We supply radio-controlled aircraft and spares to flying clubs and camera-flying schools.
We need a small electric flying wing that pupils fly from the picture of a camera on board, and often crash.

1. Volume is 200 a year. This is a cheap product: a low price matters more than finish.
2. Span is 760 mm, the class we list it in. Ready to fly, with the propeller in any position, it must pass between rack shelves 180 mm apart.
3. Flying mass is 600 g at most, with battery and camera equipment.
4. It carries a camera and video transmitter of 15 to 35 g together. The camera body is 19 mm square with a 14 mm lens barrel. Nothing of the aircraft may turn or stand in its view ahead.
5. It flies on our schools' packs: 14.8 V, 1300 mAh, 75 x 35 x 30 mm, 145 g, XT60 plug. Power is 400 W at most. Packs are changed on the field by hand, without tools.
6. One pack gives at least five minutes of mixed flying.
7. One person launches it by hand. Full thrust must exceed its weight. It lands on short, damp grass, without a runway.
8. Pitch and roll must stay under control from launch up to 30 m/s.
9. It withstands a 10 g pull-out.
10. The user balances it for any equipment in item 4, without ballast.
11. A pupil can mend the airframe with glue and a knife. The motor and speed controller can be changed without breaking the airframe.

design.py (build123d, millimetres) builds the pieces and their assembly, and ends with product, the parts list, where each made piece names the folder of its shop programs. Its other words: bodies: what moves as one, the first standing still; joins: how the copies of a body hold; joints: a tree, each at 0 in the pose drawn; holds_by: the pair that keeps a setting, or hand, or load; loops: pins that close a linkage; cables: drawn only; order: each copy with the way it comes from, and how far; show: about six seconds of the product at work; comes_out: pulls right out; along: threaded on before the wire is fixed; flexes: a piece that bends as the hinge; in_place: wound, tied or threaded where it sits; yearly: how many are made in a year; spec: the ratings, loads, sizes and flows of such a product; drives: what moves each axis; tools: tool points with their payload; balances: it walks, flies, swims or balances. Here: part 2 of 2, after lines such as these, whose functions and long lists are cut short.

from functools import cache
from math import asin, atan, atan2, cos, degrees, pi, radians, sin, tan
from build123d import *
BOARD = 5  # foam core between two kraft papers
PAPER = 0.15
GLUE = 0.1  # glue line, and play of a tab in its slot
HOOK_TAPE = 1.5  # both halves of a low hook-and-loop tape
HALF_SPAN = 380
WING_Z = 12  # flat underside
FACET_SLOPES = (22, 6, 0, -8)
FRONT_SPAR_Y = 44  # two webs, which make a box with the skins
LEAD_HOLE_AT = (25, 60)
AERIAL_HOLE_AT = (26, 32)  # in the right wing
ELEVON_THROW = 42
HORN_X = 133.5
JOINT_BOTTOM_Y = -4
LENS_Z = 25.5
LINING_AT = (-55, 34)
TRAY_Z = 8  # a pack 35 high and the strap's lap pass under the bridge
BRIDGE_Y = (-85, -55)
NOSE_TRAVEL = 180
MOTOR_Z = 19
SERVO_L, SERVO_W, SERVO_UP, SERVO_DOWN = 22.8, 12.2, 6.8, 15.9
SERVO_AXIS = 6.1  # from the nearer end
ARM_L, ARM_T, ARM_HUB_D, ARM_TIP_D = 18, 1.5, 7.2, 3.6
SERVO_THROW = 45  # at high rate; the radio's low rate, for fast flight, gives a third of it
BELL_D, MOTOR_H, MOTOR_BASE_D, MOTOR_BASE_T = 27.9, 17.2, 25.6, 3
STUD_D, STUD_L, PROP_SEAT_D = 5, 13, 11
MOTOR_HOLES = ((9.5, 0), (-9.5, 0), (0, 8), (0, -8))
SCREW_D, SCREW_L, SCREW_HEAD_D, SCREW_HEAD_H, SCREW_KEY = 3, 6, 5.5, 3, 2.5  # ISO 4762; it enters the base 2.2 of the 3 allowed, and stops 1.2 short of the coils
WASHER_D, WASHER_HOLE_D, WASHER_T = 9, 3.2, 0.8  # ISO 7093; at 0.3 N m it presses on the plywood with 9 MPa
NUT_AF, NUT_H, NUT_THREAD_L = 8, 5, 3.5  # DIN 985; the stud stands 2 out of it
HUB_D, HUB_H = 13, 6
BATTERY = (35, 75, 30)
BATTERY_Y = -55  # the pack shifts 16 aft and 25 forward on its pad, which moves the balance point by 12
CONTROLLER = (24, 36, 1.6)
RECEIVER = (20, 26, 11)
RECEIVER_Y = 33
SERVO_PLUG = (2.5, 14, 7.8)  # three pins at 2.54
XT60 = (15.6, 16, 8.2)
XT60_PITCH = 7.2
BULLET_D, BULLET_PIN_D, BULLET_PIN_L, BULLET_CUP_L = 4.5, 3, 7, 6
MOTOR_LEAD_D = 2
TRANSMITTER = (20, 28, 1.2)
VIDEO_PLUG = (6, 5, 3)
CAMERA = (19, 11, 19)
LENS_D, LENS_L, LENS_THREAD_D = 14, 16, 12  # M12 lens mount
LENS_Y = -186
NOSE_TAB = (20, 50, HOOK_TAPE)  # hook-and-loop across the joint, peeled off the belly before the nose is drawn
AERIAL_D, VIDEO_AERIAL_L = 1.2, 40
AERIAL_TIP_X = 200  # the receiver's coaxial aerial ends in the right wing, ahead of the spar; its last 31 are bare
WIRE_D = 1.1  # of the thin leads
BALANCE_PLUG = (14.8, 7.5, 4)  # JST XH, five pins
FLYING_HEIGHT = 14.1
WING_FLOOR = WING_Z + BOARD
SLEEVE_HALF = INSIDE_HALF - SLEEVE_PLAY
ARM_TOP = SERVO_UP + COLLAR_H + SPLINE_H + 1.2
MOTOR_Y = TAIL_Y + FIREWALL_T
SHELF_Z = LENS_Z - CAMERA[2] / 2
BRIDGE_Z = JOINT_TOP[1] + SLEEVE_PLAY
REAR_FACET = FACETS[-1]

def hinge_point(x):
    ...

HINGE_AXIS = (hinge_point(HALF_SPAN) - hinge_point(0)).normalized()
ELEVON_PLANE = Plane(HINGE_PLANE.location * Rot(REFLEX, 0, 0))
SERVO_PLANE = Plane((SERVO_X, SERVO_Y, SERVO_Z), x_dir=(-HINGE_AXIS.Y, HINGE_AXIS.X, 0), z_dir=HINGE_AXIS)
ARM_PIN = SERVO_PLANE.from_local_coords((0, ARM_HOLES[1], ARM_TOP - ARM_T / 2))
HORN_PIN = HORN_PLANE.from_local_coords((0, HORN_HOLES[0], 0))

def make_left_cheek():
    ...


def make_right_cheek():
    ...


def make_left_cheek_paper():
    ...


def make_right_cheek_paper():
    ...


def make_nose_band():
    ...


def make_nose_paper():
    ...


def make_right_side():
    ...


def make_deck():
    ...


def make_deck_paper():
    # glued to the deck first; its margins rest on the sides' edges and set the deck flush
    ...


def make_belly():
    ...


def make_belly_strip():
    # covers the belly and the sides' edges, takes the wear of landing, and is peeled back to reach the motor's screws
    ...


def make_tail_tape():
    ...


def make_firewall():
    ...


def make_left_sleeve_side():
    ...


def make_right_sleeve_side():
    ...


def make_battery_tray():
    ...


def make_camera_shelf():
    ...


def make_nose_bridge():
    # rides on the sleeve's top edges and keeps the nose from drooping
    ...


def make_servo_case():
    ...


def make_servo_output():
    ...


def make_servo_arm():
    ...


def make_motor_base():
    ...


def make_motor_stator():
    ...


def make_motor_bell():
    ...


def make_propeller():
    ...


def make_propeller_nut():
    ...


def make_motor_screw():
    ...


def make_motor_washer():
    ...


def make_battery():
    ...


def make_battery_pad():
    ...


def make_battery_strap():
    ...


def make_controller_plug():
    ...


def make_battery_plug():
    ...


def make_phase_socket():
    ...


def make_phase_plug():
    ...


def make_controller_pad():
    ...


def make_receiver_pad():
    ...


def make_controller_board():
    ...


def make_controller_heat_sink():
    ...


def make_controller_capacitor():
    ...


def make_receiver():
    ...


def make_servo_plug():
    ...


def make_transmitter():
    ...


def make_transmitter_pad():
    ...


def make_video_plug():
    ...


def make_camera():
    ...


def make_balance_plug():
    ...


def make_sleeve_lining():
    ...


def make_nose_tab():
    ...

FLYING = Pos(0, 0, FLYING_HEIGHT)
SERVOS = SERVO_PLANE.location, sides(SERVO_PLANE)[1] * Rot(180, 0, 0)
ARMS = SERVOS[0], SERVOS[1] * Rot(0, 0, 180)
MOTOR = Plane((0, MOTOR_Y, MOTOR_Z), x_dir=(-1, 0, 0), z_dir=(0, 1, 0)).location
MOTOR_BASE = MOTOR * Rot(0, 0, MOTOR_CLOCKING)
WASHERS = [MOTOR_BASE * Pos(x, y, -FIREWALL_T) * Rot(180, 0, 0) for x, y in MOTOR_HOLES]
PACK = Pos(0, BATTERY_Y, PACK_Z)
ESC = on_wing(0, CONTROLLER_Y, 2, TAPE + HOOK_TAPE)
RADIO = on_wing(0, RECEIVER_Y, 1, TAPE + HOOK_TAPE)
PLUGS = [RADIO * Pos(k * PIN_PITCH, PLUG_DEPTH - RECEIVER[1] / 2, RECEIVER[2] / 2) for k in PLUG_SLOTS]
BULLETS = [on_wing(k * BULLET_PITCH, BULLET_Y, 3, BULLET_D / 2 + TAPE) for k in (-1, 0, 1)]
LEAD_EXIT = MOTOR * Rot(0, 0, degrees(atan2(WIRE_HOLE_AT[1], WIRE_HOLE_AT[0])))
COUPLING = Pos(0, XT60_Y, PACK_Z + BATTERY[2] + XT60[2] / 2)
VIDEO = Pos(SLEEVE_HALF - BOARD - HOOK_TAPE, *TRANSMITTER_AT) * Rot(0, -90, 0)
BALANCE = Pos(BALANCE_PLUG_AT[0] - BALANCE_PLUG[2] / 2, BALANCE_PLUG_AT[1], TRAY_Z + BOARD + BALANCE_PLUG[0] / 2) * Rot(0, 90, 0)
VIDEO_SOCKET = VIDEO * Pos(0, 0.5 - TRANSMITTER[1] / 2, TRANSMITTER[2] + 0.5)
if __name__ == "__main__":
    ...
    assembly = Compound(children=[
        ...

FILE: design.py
        FLYING * make_right_side(),  # Right side-1
        FLYING * make_deck(),  # Deck-1
        FLYING * make_deck_paper(),  # Deck paper-1
        FLYING * make_belly(),  # Belly-1
        FLYING * make_belly_strip(),  # Belly strip-1
        FLYING * MOTOR * make_firewall(),  # Firewall-1
        FLYING * make_tail_tape(),  # Tail tape-1
        FLYING * make_left_sleeve_side(),  # Left sleeve side-1
        FLYING * make_right_sleeve_side(),  # Right sleeve side-1
        FLYING * Pos(0, 0, TRAY_Z) * make_battery_tray(),  # Battery tray-1
        FLYING * make_nose_band(),  # Nose band-1
        FLYING * make_left_cheek(),  # Left cheek-1
        FLYING * make_right_cheek(),  # Right cheek-1
        FLYING * make_nose_paper(),  # Nose paper-1
        FLYING * make_left_cheek_paper(),  # Left cheek paper-1
        FLYING * make_right_cheek_paper(),  # Right cheek paper-1
        FLYING * Pos(0, 0, SHELF_Z) * make_camera_shelf(),  # Camera shelf-1
        FLYING * Pos(0, sum(BRIDGE_Y) / 2, BRIDGE_Z) * make_nose_bridge(),  # Nose bridge-1
        *[FLYING * place * make_servo_case() for place in SERVOS],  # Servo case
        *[FLYING * place * make_servo_output() for place in ARMS],  # Servo output
        *[FLYING * place * make_servo_arm() for place in ARMS],  # Servo arm
        FLYING * MOTOR_BASE * make_motor_base(),  # Motor base-1
        FLYING * MOTOR_BASE * make_motor_stator(),  # Motor stator-1
        FLYING * MOTOR * make_motor_bell(),  # Motor bell-1
        *[FLYING * place * make_motor_washer() for place in WASHERS],  # Motor washer
        *[FLYING * place * Pos(0, 0, WASHER_T) * make_motor_screw() for place in WASHERS],  # Motor screw
        FLYING * MOTOR * Pos(0, 0, MOTOR_H) * make_propeller(),  # Propeller-1
        FLYING * MOTOR * Pos(0, 0, MOTOR_H + HUB_H) * make_propeller_nut(),  # Propeller nut-1
        FLYING * PACK * make_battery(),  # Battery-1
        FLYING * Pos(0, BATTERY_Y, TRAY_Z + BOARD) * make_battery_pad(),  # Battery pad-1
        FLYING * Pos(0, BATTERY_Y, TRAY_Z) * make_battery_strap(),  # Battery strap-1
        FLYING * COUPLING * make_battery_plug(),  # Battery plug-1
        FLYING * COUPLING * make_controller_plug(),  # Controller plug-1
        *[FLYING * place * make_phase_socket() for place in BULLETS],  # Phase socket
        *[FLYING * place * make_phase_plug() for place in BULLETS],  # Phase plug
        FLYING * ESC * Pos(0, 2 - CONTROLLER[1] / 4, 0) * make_controller_pad(),  # Controller pad-1
        FLYING * ESC * make_controller_board(),  # Controller board-1
        FLYING * ESC * make_controller_heat_sink(),  # Controller heat sink-1
        FLYING * ESC * make_controller_capacitor(),  # Controller capacitor-1
        FLYING * RADIO * make_receiver_pad(),  # Receiver pad-1
        FLYING * RADIO * make_receiver(),  # Receiver-1
        *[FLYING * place * make_servo_plug() for place in PLUGS],  # Servo plug
        FLYING * VIDEO * Pos(0, 0, -HOOK_TAPE) * make_transmitter_pad(),  # Transmitter pad-1
        FLYING * VIDEO * make_transmitter(),  # Video transmitter-1
        FLYING * VIDEO_SOCKET * make_video_plug(),  # Video plug-1
        FLYING * Pos(0, LENS_Y, LENS_Z) * make_camera(),  # Camera-1
        FLYING * BALANCE * make_balance_plug(),  # Balance plug-1
        *[FLYING * Pos(side * SLEEVE_HALF, *LINING_AT) * Rot(0, side * 90, 0) * make_sleeve_lining() for side in (1, -1)],  # Sleeve lining
        FLYING * Pos(0, JOINT_BOTTOM_Y, -PAPER - NOSE_TAB[2]) * make_nose_tab(),  # Nose tab-1
    ])


def at(point, side=1):
    """A point of the airframe, or its mirror image, where the product has it."""
    x, y, z = Vector(point)
    return [side * x, y, z + FLYING_HEIGHT]


def on(place, *point):
    return (place * Pos(*point)).position


def way(vector, side=1):
    x, y, z = Vector(vector).normalized()
    return [side * x, y, z]


def turning(axis, side):
    """A hinge's axis on this side, so that the same angle lifts both elevons."""
    return [axis.X, side * axis.Y, side * axis.Z]


def board_piece(name):
    return {"folder": name.lower().replace(" ", "_"), "material": "foam", "finish": KRAFT}


def paper_piece(name):
    return {**board_piece(name), "material": "card", "flexible": True}


def bought(name, material, finish, grams, **more):
    return {"bought": name, "material": material, "finish": finish, "grams": grams, **more}


def cable(d, finish, points, side=1, first="airframe"):
    """A lead through points, each with the way it runs there."""
    return {"d": d, "finish": finish, "through": [[first if k == 0 else "airframe", at(point, side), way(heading, side)] for k, (point, heading) in enumerate(points)]}


KRAFT = "#cf9c68 paper"
HANDS = (("Left", 1, 1), ("Right", -1, 2))  # name, sign of x, number of the copy
SERVO = "9 g micro servo with single arm, nylon gears, 5 V, 0.15 N m"
OUTRUNNER = "brushless outrunner motor 2205, 2300 KV, shaft 5"
SPEED_CONTROLLER = "brushless speed controller 35 A, 2 to 4 cells, with low-voltage cut-off and 5 V 3 A regulator"
BULLET = "bullet connector pair 3 mm, gold plated, 40 A, in heat-shrink sleeves"
AFT, FORWARD, UP, DOWN, LEFT, RIGHT = (0, 1, 0), (0, -1, 0), (0, 0, 1), (0, 0, -1), (1, 0, 0), (-1, 0, 0)
DOWN_THE_WING = (0, 1, tan(radians(FACET_SLOPES[3])))
INTO_RADIO = (0, 1, tan(radians(FACET_SLOPES[1])))
OUT_OF_RADIO = (0, -1, -INTO_RADIO[2])


def battery_lead(colour, pole):
    """Out of the pack's front, round to the left and back over its top."""
    front, pin = BATTERY_Y - BATTERY[1] / 2, on(COUPLING, pole * XT60_PITCH / 2, -XT60[1] / 2, 0)
    radius = 12 + 2 * pole
    return cable(3.2, f"{colour} silicone", [((-radius, front, pin.Z - 9), FORWARD), ((0, front - radius, pin.Z - 4), (1, 0, 0.3)), ((radius, front, pin.Z), AFT), (pin, AFT)])


power_leads = [cable(3.2, f"{colour} silicone", [(on(COUPLING, pole * XT60_PITCH / 2, XT60[1], 0), AFT), ((20 + 2.2 * pole, 18, 47), AFT), ((15 + 2.2 * pole, 45, 44), (-0.35, 1, -0.15)),
                                                 (on(ESC, 7.2 + 2.2 * pole, -CONTROLLER[1] / 2, CONTROLLER[2] + 1.6), AFT)]) for colour, pole in (("red", 1), ("black", -1))]


def phase_leads(k):
    """Both halves have slack to lift the plugs out through the outlet. The motor's leads leave its base flat on the firewall, under the bell's rim, and a bead of hot melt holds them in the hole."""
    bullet, across, bend = BULLETS[k + 1], k * (MOTOR_LEAD_D + GLUE), 3 * MOTOR_LEAD_D
    start, hole = on(LEAD_EXIT, MOTOR_BASE_D / 2, across, 1.2), on(LEAD_EXIT, MOTOR_BASE_D / 2 + bend, across, 1.2 - bend)
    return [cable(2.6, "black silicone", [(on(ESC, 7 * k, CONTROLLER[1] / 2, CONTROLLER[2] + 1), AFT), ((19 + 4.5 * k, 130, 35), DOWN_THE_WING),
                                          (on(bullet, 0, -BULLET_PIN_L - BULLET_CUP_L, 0), DOWN_THE_WING)]),
            cable(MOTOR_LEAD_D, "black silicone", [(on(bullet, 0, BULLET_CUP_L, 0), DOWN_THE_WING), ((4 + 3.5 * k, 194, 25 + k), (0, 1, 0.1)), ((-7 + 2 * k, 207 + 2 * k, 28 + 1.5 * k), (-1, 0.5, 0.1)),
                                                   (hole, AFT), (start, LEAD_EXIT.position + Vector(0, 1.2, 0) - on(LEAD_EXIT, 1, 0, 1.2))])]


def plug_end(k):
    return on(PLUGS[k], 0, -SERVO_PLUG[1], 0)


def ribbon(colours, points, side=1, first="airframe"):
    """Thin wires side by side through points, each with the way they run there and the way they are stacked."""
    return [cable(WIRE_D, f"{colour} plastic", [(Vector(point) + Vector(stack).normalized() * WIRE_D * (k - (len(colours) - 1) / 2), heading) for point, heading, stack in points], side, first)
            for k, colour in enumerate(colours)]


def servo_lead(side):
    out, turned = [SERVO_PLANE.from_local_coords((SERVO_AXIS + aft, -3, up - SERVO_DOWN)) for aft, up in ((0, 4), (3, 0))]
    (hole_x, hole_y), plug = LEAD_HOLE_AT, plug_end(2 if side > 0 else 0)
    plug_x, turn_x = abs(plug.X), 15 if side > 0 else 19
    return ribbon(("brown", "red", "orange"), [
        (out, SERVO_PLANE.x_dir, UP), (turned, RIGHT, UP), ((55, 68, 23), (-1, -0.3, 0), UP),
        ((hole_x + 9, hole_y + 2, 23), RIGHT, (0, 1, 0.3)), ((hole_x, hole_y + 2, 32), UP, (1, 1, 0)), ((hole_x, hole_y - 7, 38.5), FORWARD, LEFT),
        ((turn_x + 1, RECEIVER_Y, 38), (-0.1, -1, 0), (1, 0, 1)), ((turn_x, plug.Y, 37), FORWARD, UP), (((turn_x + plug_x) / 2, plug.Y - (turn_x - plug_x) / 2, 38), RIGHT, UP), ((plug_x, plug.Y, plug.Z), INTO_RADIO, UP)], side)


throttle_lead = ribbon(("black", "red", "white"), [
    (on(ESC, -10.5, -CONTROLLER[1] / 2, CONTROLLER[2] + 1.7), FORWARD, UP), ((-14.5, 45, 40.5), FORWARD, UP), ((-14.5, plug_end(1).Y, 39), FORWARD, UP),
    ((-10.4, plug_end(1).Y - 4.1, 39), LEFT, UP), (plug_end(1), INTO_RADIO, UP)])
video_supply = ribbon(("black", "red"), [
    (plug_end(3), OUT_OF_RADIO, UP), ((12, 2, 35), (1, -0.2, -0.3), UP), ((26, -14, 33), FORWARD, UP), (on(VIDEO, 5, TRANSMITTER[1] / 2, TRANSMITTER[2] + 0.6), FORWARD, UP)])
camera_lead = ribbon(("black", "red", "yellow"), [
    ((0, LENS_Y + LENS_L + CAMERA[1], LENS_Z), AFT, UP), ((-26, -122, 33), (-0.15, 1, 0), UP), ((-29, -90, 33), AFT, UP), ((-29, -22, 33), AFT, UP), ((-25, -18, 33), LEFT, UP),  # slack to draw the nose off
    ((-21, -22, 33), FORWARD, UP), ((-21, -102, 33), FORWARD, UP), ((0, -118, 30), LEFT, UP),
    *[(on(VIDEO_SOCKET, 0, end * VIDEO_PLUG[1] / 2, VIDEO_PLUG[2] / 2), AFT, UP) for end in (-1, 1)]], first="nose")
balance_lead = ribbon(("black", "blue", "yellow", "white", "red"), [
    ((-12, BATTERY_Y - BATTERY[1] / 2, TRAY_Z + 3 * BOARD), FORWARD, UP), ((-18.5, BATTERY_Y - BATTERY[1] / 2 - 6, TRAY_Z + 3 * BOARD - 1), RIGHT, UP),
    (on(BALANCE, 0, -BALANCE_PLUG[1] / 2 - 14, BALANCE_PLUG[2] / 2), AFT, UP), (on(BALANCE, 0, -BALANCE_PLUG[1] / 2, BALANCE_PLUG[2] / 2), AFT, UP)])
radio_aerial = cable(AERIAL_D, "grey plastic", [  # pushed in through its hole; the bare end lies across the line of flight, 160 from controller, pack and power leads
    (on(RADIO, RECEIVER[0] / 2, 0, RECEIVER[2] - 3), LEFT), ((*AERIAL_HOLE_AT, 37), DOWN), ((*AERIAL_HOLE_AT, 28), DOWN), ((AERIAL_HOLE_AT[0] + 12, 27, WING_FLOOR + 1), LEFT),
    ((AERIAL_TIP_X, 24, WING_FLOOR + 1), LEFT)], side=-1)

product = {
    "name": "Foam board flying wing, 760 mm",
    "yearly": 200,
    "balances": True,
    "pieces": {
        **{f"{hand} {name}": board_piece(f"{hand} {name}") for hand, _, _ in HANDS for name in ("upper skin", "lower skin", "spacer", "elevon", "side", "sleeve side", "cheek")},
        **{name: board_piece(name) for name in ("Front spar", "Rear spar", "Servo pad", "Fin", "Deck", "Belly", "Battery tray", "Nose band", "Camera shelf", "Nose bridge")},
        **{name: paper_piece(name) for name in ("Left edge paper", "Right edge paper", "Left cheek paper", "Right cheek paper", "Nose paper", "Deck paper")},
        "Horn": {"folder": "horn", "material": "plywood", "finish": "plywood"},
        "Firewall": {"folder": "firewall", "material": "plywood", "finish": "plywood"},
        "Pushrod": {"folder": "pushrod", "material": "spring steel", "finish": "steel"},
        "Hinge tape": bought("cross-weave filament tape, a 25 mm strip on top and a 12 mm strip in the bevel", "PET", KRAFT, 1.3, flexible=True),
        "Lower joint tape": bought("cross-weave filament tape 38 mm", "PET", KRAFT, 0.7),
        "Upper joint tape": bought("cross-weave filament tape 38 mm", "PET", KRAFT, 0.4),
        "Belly strip": bought("cross-weave filament tape 100 mm, trimmed to the belly", "PET", KRAFT, 2),
        "Tail tape": bought("cross-weave filament tape 25 mm, wound round the tail", "PET", KRAFT, 0.6, flexible=True),
        "Servo case": bought(SERVO, "PA6-GF30", "black plastic", 8.3),
        "Servo output": bought(SERVO, "acetal (POM)", "white plastic", 0.3),
        "Servo arm": bought(SERVO, "acetal (POM)", "white plastic", 0.4),
        "Motor base": bought(OUTRUNNER, "aluminium 7075", "black anodised", 4.1,
                             threads=[{"male": False, "d": SCREW_D, "pitch": 0.5, "from": [x, y, 0], "to": [x, y, MOTOR_BASE_T]} for x, y in MOTOR_HOLES]),
        "Motor stator": bought(OUTRUNNER, "copper on silicon steel", "copper", 12.2),
        "Motor bell": bought(OUTRUNNER, "aluminium and steel", "black anodised", 12.8,
                             threads=[{"male": True, "d": STUD_D, "pitch": 0.8, "from": [0, 0, MOTOR_H], "to": [0, 0, MOTOR_H + STUD_L]}]),
        "Motor screw": {"bought": "ISO4762 M3x6"},
        "Motor washer": bought("large or penny washer ISO7093 M3, 9 x 0.8, zinc steel", "mild steel", "zinc steel", 0.35),
        "Propeller": bought("propeller 5 x 4 inch, three blades, bore 5", "PC", "black plastic", 4),
        "Propeller nut": bought("low nylon-insert nut DIN 985 M5", "steel", "blackened steel", 1.1,
                                threads=[{"male": False, "d": STUD_D, "pitch": 0.8, "from": [0, 0, 0], "to": [0, 0, NUT_THREAD_L]}]),
        "Battery": bought("LiPo battery pack, four cells, 14.8 V, 1300 mAh, 50 C", "lithium polymer cells in a sleeve", "black plastic", 145),
        "Battery pad": bought("hook-and-loop tape 25 mm, self-adhesive", "fabric", "black fabric", 1.5),
        "Battery strap": bought("hook-and-loop strap 20 x 200", "fabric", "red fabric", 3),
        "Battery plug": bought("XT60 connector pair, 60 A", "PA6", "yellow plastic", 3.5),
        "Controller plug": bought("XT60 connector pair, 60 A", "PA6", "yellow plastic", 3.5),
        "Phase socket": bought(BULLET, "brass", "black plastic", 0.8),
        "Phase plug": bought(BULLET, "brass", "black plastic", 0.7),
        "Controller board": bought(SPEED_CONTROLLER, "FR4", "green plastic", 8),
        "Controller heat sink": bought(SPEED_CONTROLLER, "aluminium", "aluminium", 2),
        "Controller capacitor": bought(SPEED_CONTROLLER, "aluminium", "black plastic", 1.5),
        "Controller pad": bought("hook-and-loop tape 20 mm, self-adhesive", "fabric", "black fabric", 0.3),
        "Receiver": bought("radio receiver 2.4 GHz, six channels, 5 V 0.2 W, with coaxial aerial", "ABS", "dark grey plastic", 7),
        "Receiver pad": bought("hook-and-loop tape 20 mm, self-adhesive, short", "fabric", "black fabric", 0.2),
        "Servo plug": bought("servo plug, three pins at 2.54 mm, 3 A", "PA6", "black plastic", 0.5),
        "Video transmitter": bought("video transmitter 5.8 GHz 25 mW, 5 V 1 W, with 5 V output", "FR4", "green plastic", 7),
        "Transmitter pad": bought("hook-and-loop tape 18 mm, self-adhesive", "fabric", "black fabric", 0.3),
        "Video plug": bought("JST GH connector, three pins, 1 A", "PA6", "white plastic", 0.2),
        "Camera": bought("micro FPV camera 19 mm, M12 lens, 5 V 0.6 W", "ABS", "black plastic", 9),
        "Balance plug": bought("JST XH plug, five pins, on the battery's balance lead", "PA6", "white plastic", 0.4),
        "Sleeve lining": bought("cloth tape 30 mm, self-adhesive", "fabric", "grey fabric", 0.6),
        "Nose tab": bought("hook-and-loop tab 20 x 50 with its two patches", "fabric", "black fabric", 0.8),
    },
    "bodies": {
        "airframe": [],
        **{f"{hand.lower()} servo arm": [f"Servo output-{n}", f"Servo arm-{n}"] for hand, _, n in HANDS},
        **{f"{hand.lower()} pushrod": [f"Pushrod-{n}"] for hand, _, n in HANDS},
        **{f"{hand.lower()} elevon": [f"{hand} elevon-1", f"Horn-{n}"] for hand, _, n in HANDS},
        "rotor": ["Motor bell-1", "Propeller-1", "Propeller nut-1"],
        "nose": ["Nose band-1", "Left cheek-1", "Right cheek-1", "Nose paper-1", "Left cheek paper-1", "Right cheek paper-1", "Camera shelf-1", "Nose bridge-1", "Camera-1", "Nose tab-1"],
    },
    "joins": [
        # Hot melt on the board, white glue under the papers; the plastic tapes and the lining stick by their own adhesive.
        *[[one, other, "glue"] for hand, _, n in HANDS for one, others in (
            (f"{hand} lower skin-1", (f"Front spar-{n}", f"Rear spar-{n}", f"{hand} spacer-1", f"Servo pad-{n}", f"{hand} upper skin-1", f"{hand} edge paper-1", "Lower joint tape-1", f"Fin-{n}")),
            (f"{hand} upper skin-1", (f"Front spar-{n}", f"Rear spar-{n}", f"{hand} spacer-1", f"{hand} edge paper-1", f"Fin-{n}", f"Hinge tape-{n}", "Upper joint tape-1")),
            (f"{hand} elevon-1", (f"Hinge tape-{n}", f"Horn-{n}")),
            (f"Servo case-{n}", (f"Servo pad-{n}", f"{hand} upper skin-1")),
            (f"{hand} side-1", (f"{hand} lower skin-1", f"{hand} upper skin-1", "Deck-1", "Deck paper-1", "Belly-1", "Belly strip-1", "Firewall-1", f"{hand} sleeve side-1", "Tail tape-1")),
            (f"{hand} sleeve side-1", ("Battery tray-1", "Belly-1", f"{hand} lower skin-1", f"{hand} edge paper-1", f"Sleeve lining-{n}")),
            (f"{hand} cheek-1", ("Nose band-1", "Camera shelf-1", "Nose bridge-1", "Nose paper-1", f"{hand} cheek paper-1")),
        ) for other in others],
        *[[f"Left {name}-1", f"Right {name}-1", "glue"] for name in ("upper skin", "lower skin")],
        *[[one, other, "glue"] for one, other in (
            ("Front spar-1", "Front spar-2"), ("Firewall-1", "Belly-1"), ("Firewall-1", "Deck-1"), ("Firewall-1", "Tail tape-1"), ("Belly-1", "Tail tape-1"), ("Belly strip-1", "Belly-1"),
            ("Deck paper-1", "Deck-1"), ("Nose paper-1", "Nose band-1"), ("Camera-1", "Camera shelf-1"), ("Controller heat sink-1", "Controller board-1"))],
        *[[pad, other, "glue"] for pad, *others in (
            ("Battery pad-1", "Battery tray-1", "Battery-1"), ("Controller pad-1", "Upper joint tape-1", "Controller board-1"), ("Receiver pad-1", "Upper joint tape-1", "Receiver-1"),
            ("Transmitter pad-1", "Left sleeve side-1", "Video transmitter-1")) for other in others],
        ["Nose tab-1", "Nose paper-1", "glue"],  # its rear half hooks on a patch of the belly, and is peeled off before the nose is drawn
        ["Controller capacitor-1", "Controller board-1", "solder"],
        *[["Battery strap-1", other, "tie"] for other in ("Battery-1", "Battery tray-1")],  # it closes on itself by hook and loop
        # These plugs are held by their spring contacts and pull out by hand
        *[[f"Servo plug-{n}", "Receiver-1", "press"] for n in (1, 2, 3, 4)],
        ["Video plug-1", "Video transmitter-1", "press"],
    ],
    "joints": [
        *[joint for hand, side, n in HANDS for name in [hand.lower()] for joint in (
            {"name": f"{name} servo", "type": "hinge", "on": "airframe", "moves": f"{name} servo arm", "at": at(on(SERVOS[0], 0, 0, ARM_TOP - ARM_T / 2), side), "axis": turning(HINGE_AXIS, side),
             "range": [-SERVO_THROW, SERVO_THROW]},
            {"name": f"{name} rod", "type": "hinge", "on": f"{name} servo arm", "moves": f"{name} pushrod", "at": at(ARM_PIN, side), "axis": turning(HINGE_AXIS, side), "range": [-50, 50]},
            {"name": f"{name} elevon", "type": "hinge", "on": "airframe", "moves": f"{name} elevon", "at": at(hinge_point(HORN_X), side), "axis": turning(HINGE_AXIS, side),
             "range": [-ELEVON_THROW, ELEVON_THROW], "flexes": f"Hinge tape-{n}"})],
        # It turns anticlockwise as seen from behind, so that the propeller's drag tightens its nut. The controller's brake is off: on landing the grass turns a blade aside.
        {"name": "propeller", "type": "hinge", "on": "airframe", "moves": "rotor", "at": at((0, MOTOR_Y + MOTOR_H / 2, MOTOR_Z)), "axis": [0, 1, 0]},
        {"name": "nose", "type": "slide", "on": "airframe", "moves": "nose", "at": at((0, BATTERY_Y, LENS_Z)), "axis": [0, -1, 0], "range": [0, NOSE_TRAVEL], "comes_out": True,
         "holds_by": ["Sleeve lining-1", "Left cheek-1"]},
    ],
    "loops": [{"between": [f"{hand.lower()} elevon", f"{hand.lower()} pushrod"], "at": at(HORN_PIN, side), "axis": turning(HINGE_AXIS, side)} for hand, side, _ in HANDS],
    "drives": [
        *[{"joint": f"{hand.lower()} servo", "by": [f"Servo case-{n}", f"Servo output-{n}"], "rated": 0.05, "peak": 0.15, "speed": 500} for hand, _, n in HANDS],
        {"joint": "propeller", "by": ["Motor stator-1", "Motor bell-1"], "rated": 0.07, "peak": 0.11, "speed": 150000},
    ],
    # The payload is the camera with its transmitter: 35 g at most together, of which those drawn weigh 16. The pack goes aft to balance heavier ones.
    "tools": [{"on": "Camera-1", "at": at((0, LENS_Y, LENS_Z)), "payload_kg": 0.035}],
    # Main rail: the 4S pack, 14.8 V, 27 A at most, over the XT60 pair (60 A) and two 14 AWG leads to the 35 A speed controller.
    # As on all such aircraft there is no fuse, since one that blew would take the radio and the servos with it.
    # The pack has no board of its own: the controller's low-voltage cut-off guards it in flight, and the charger over the balance lead.
    # Motor: three 16 AWG leads from the controller to bullet connectors (40 A) under the outlet, then the motor's own leads through the firewall.
    # It has no brake and no encoder; the controller reads its back EMF.
    # 5 V rail: the controller's regulator, limited to 3 A, over the three-wire throttle lead to the receiver, which sends the throttle pulse back.
    # Servos: 5 V, 0.7 A each when stalled; a three-wire lead each from the receiver, between the spars. Driver and potentiometer are in the servo.
    # Video: 5 V, 0.3 A from a spare socket of the receiver to the transmitter, and on to the camera over the three-wire lead that unplugs at the nose.
    # Stop: there is no button. The radio's throttle cut and its failsafe stop the motor, and the XT60 isolates everything.
    "cables": [battery_lead("red", 1), battery_lead("black", -1), *power_leads, *[lead for k in (-1, 0, 1) for lead in phase_leads(k)],
               *servo_lead(1), *servo_lead(-1), *throttle_lead, *video_supply, *camera_lead, *balance_lead, radio_aerial],
    "order": [
        {"put": ["Left lower skin-1"]},
        {"put": ["Right lower skin-1"], "from": [-1, 0, 0], "travel": 20},
        {"put": ["Lower joint tape-1"], "from": [0, 0, -1], "travel": 10},
        *[{"put": [f"Front spar-{n}", f"Rear spar-{n}", f"{hand} spacer-1", f"Servo pad-{n}"], "from": [0, 0, 1], "travel": 30} for hand, _, n in HANDS],
        *[{"put": [f"{hand} upper skin-1"], "from": [0, 0, 1], "travel": 30} for hand, _, _ in HANDS],
        {"put": ["Upper joint tape-1"], "from": [0, 0, 1], "travel": 20},
        *[{"put": [f"{hand} edge paper-1"], "from": [0, -1, 0], "travel": 60} for hand, _, _ in HANDS],
        {"put": ["Controller pad-1", "Receiver pad-1"], "from": [0, 0, 1], "travel": 20},
        {"group": "sleeve", "steps": [
            {"put": ["Battery tray-1"]},
            {"put": ["Battery pad-1"], "from": [0, 0, 1], "travel": 10},
            *[{"put": [f"{hand} sleeve side-1"], "from": [side, 0, 0], "travel": 15} for hand, side, _ in HANDS],
            *[{"put": [f"Sleeve lining-{n}"], "from": [side, 0, 0], "travel": 10} for _, side, n in HANDS],
            *[{"put": [copy], "from": [-1, 0, 0], "travel": 15} for copy in ("Transmitter pad-1", "Video transmitter-1")]]},
        {"put": ["@sleeve"], "from": [0, -1, 0], "travel": 70},
        *[{"put": [f"{hand} side-1"], "from": [side, 0, 0], "travel": HALF_SPAN} for hand, side, _ in HANDS],
        {"put": ["Belly-1"], "from": [0, 0, -1], "travel": 20},
        *[step for hand, side, n in HANDS for step in (
            {"put": [f"Fin-{n}"], "from": [0, 1, 0], "travel": 110},
            {"group": f"{hand.lower()} hinged elevon", "steps": [{"put": [f"{hand} elevon-1"]}, {"put": [f"Hinge tape-{n}"], "from": way(-ELEVON_PLANE.y_dir, side), "travel": 20}]},
            {"put": [f"@{hand.lower()} hinged elevon"], "from": way(REAR_FACET.z_dir, side), "travel": 20},
            {"group": f"{hand.lower()} linkage", "steps": [  # both Z-bends are hooked in, and the arm is screwed on the centred servo, before anything is glued
                {"put": [f"Pushrod-{n}"]},
                *[{"put": [copy], "along": f"Pushrod-{n}"} for copy in (f"Servo arm-{n}", f"Horn-{n}")],
                {"put": [f"Servo case-{n}", f"Servo output-{n}"], "from": way(-HINGE_AXIS, side), "travel": 15}]},
            {"put": [f"@{hand.lower()} linkage"], "from": [0, 0, 1], "travel": 30})],
        {"group": "power unit", "steps": [
            {"put": ["Firewall-1"]},
            {"put": ["Motor base-1", "Motor stator-1", "Motor bell-1"], "from": [0, 1, 0], "travel": 15},  # its three plugs go through the corner hole first, one after another
            {"put": [f"Motor washer-{n}" for n in (1, 2, 3, 4)], "from": [0, -1, 0], "travel": 10},
            # With thread-locker, to 0.3 N m. Later a ball-end driver reaches the upper two through the outlet, and the lower two through the belly's slot.
            {"put": [f"Motor screw-{n}" for n in (1, 2, 3, 4)], "from": [0, -1, 0], "travel": 15}]},
        {"put": ["@power unit"], "from": [0, 1, 0], "travel": 20},
        # The controller is pressed on its pad and plugged to the motor while the body is open. To change it, the plugs are parted at the outlet, and its power leads peel it up and draw it out.
        {"put": ["Controller board-1", "Controller heat sink-1", "Controller capacitor-1"], "from": [0, 0, 1], "travel": 30},
        {"put": [f"Phase socket-{n}" for n in (1, 2, 3)], "from": [0, 0, 1], "travel": 30},
        {"put": [f"Phase plug-{n}" for n in (1, 2, 3)], "from": way(DOWN_THE_WING), "travel": 10},
        {"group": "deck", "steps": [{"put": ["Deck-1"]}, {"put": ["Deck paper-1"], "from": [0, 0, 1], "travel": 10}]},
        {"put": ["@deck"], "from": [0, 0, 1], "travel": 30},
        {"put": ["Tail tape-1"], "in_place": "wound"},
        {"put": ["Belly strip-1"], "from": [0, 0, -1], "travel": 10},
        {"put": ["Receiver-1"], "path": [[0, -5, 1], [0, 0, 40]]},
        *[{"put": [f"Servo plug-{n}"], "from": way(OUT_OF_RADIO), "travel": 10} for n in (1, 2, 3, 4)],
        {"put": ["Battery-1"], "from": [0, 0, 1], "travel": 50},
        {"put": ["Battery strap-1"], "in_place": "threaded"},
        {"put": ["Controller plug-1", "Battery plug-1"], "from": [0, 0, 1], "travel": 30},
        {"put": ["Balance plug-1"], "from": [0, 0, 1], "travel": 50},
        {"put": ["Video plug-1"], "from": [0, -1, 0], "travel": 10},
        {"group": "nose", "steps": [
            {"put": ["Left cheek-1"]},
            {"put": ["Nose band-1"], "from": [-1, 0, 0], "travel": 30},
            {"put": ["Camera shelf-1", "Nose bridge-1"], "from": [-1, 0, 0], "travel": 80},
            {"put": ["Right cheek-1"], "from": [-1, 0, 0], "travel": 30},
            *[{"put": [f"{hand} cheek paper-1"], "from": [side, 0, 0], "travel": 30} for hand, side, _ in HANDS],
            {"put": ["Nose paper-1"], "in_place": "wound"},
            {"put": ["Camera-1"], "from": [0, 1, 0], "travel": 240}]},
        {"put": ["@nose"], "from": [0, -1, 0], "travel": NOSE_TRAVEL},
        {"put": ["Nose tab-1"], "from": [0, 0, -1], "travel": 10},
        {"put": ["Propeller-1"], "from": [0, 1, 0], "travel": 20},  # last, once the controls and the failsafe are checked
        {"put": ["Propeller nut-1"], "from": [0, 1, 0], "travel": 15},
    ],
    "show": [
        {"move": {"propeller": 720 * k, "left servo": left, "right servo": right}, "seconds": 1, "steady": True}
        for k, (left, right) in enumerate(((0, 0), (25, 25), (-25, -25), (25, -25), (-25, 25), (0, 0)), 1)],
    # The loads are those of a 10 g pull-out (the pack on its tray, and each wing's lift less its weight), of full thrust, and of a stalled servo.
    "spec": {"size": [2 * HALF_SPAN, None, None], "grams": 600, "volts": 14.8, "watts": 400, "loads": [
        {"on": "Battery tray-1", "newtons": 20, "way": [0, 0, -1], "at": at((0, BATTERY_Y, TRAY_Z + BOARD))},
        *[{"on": f"{hand} lower skin-1", "newtons": 20, "way": [0, 0, 1], "at": at((160, FRONT_SPAR_Y, WING_Z), side)} for hand, side, _ in HANDS],
        {"on": "Firewall-1", "newtons": 9.5, "way": [0, -1, 0], "at": at((0, MOTOR_Y, MOTOR_Z))},
        *[{"joint": f"{hand.lower()} elevon", "newton_metres": 0.17} for hand, _, _ in HANDS]]},
}
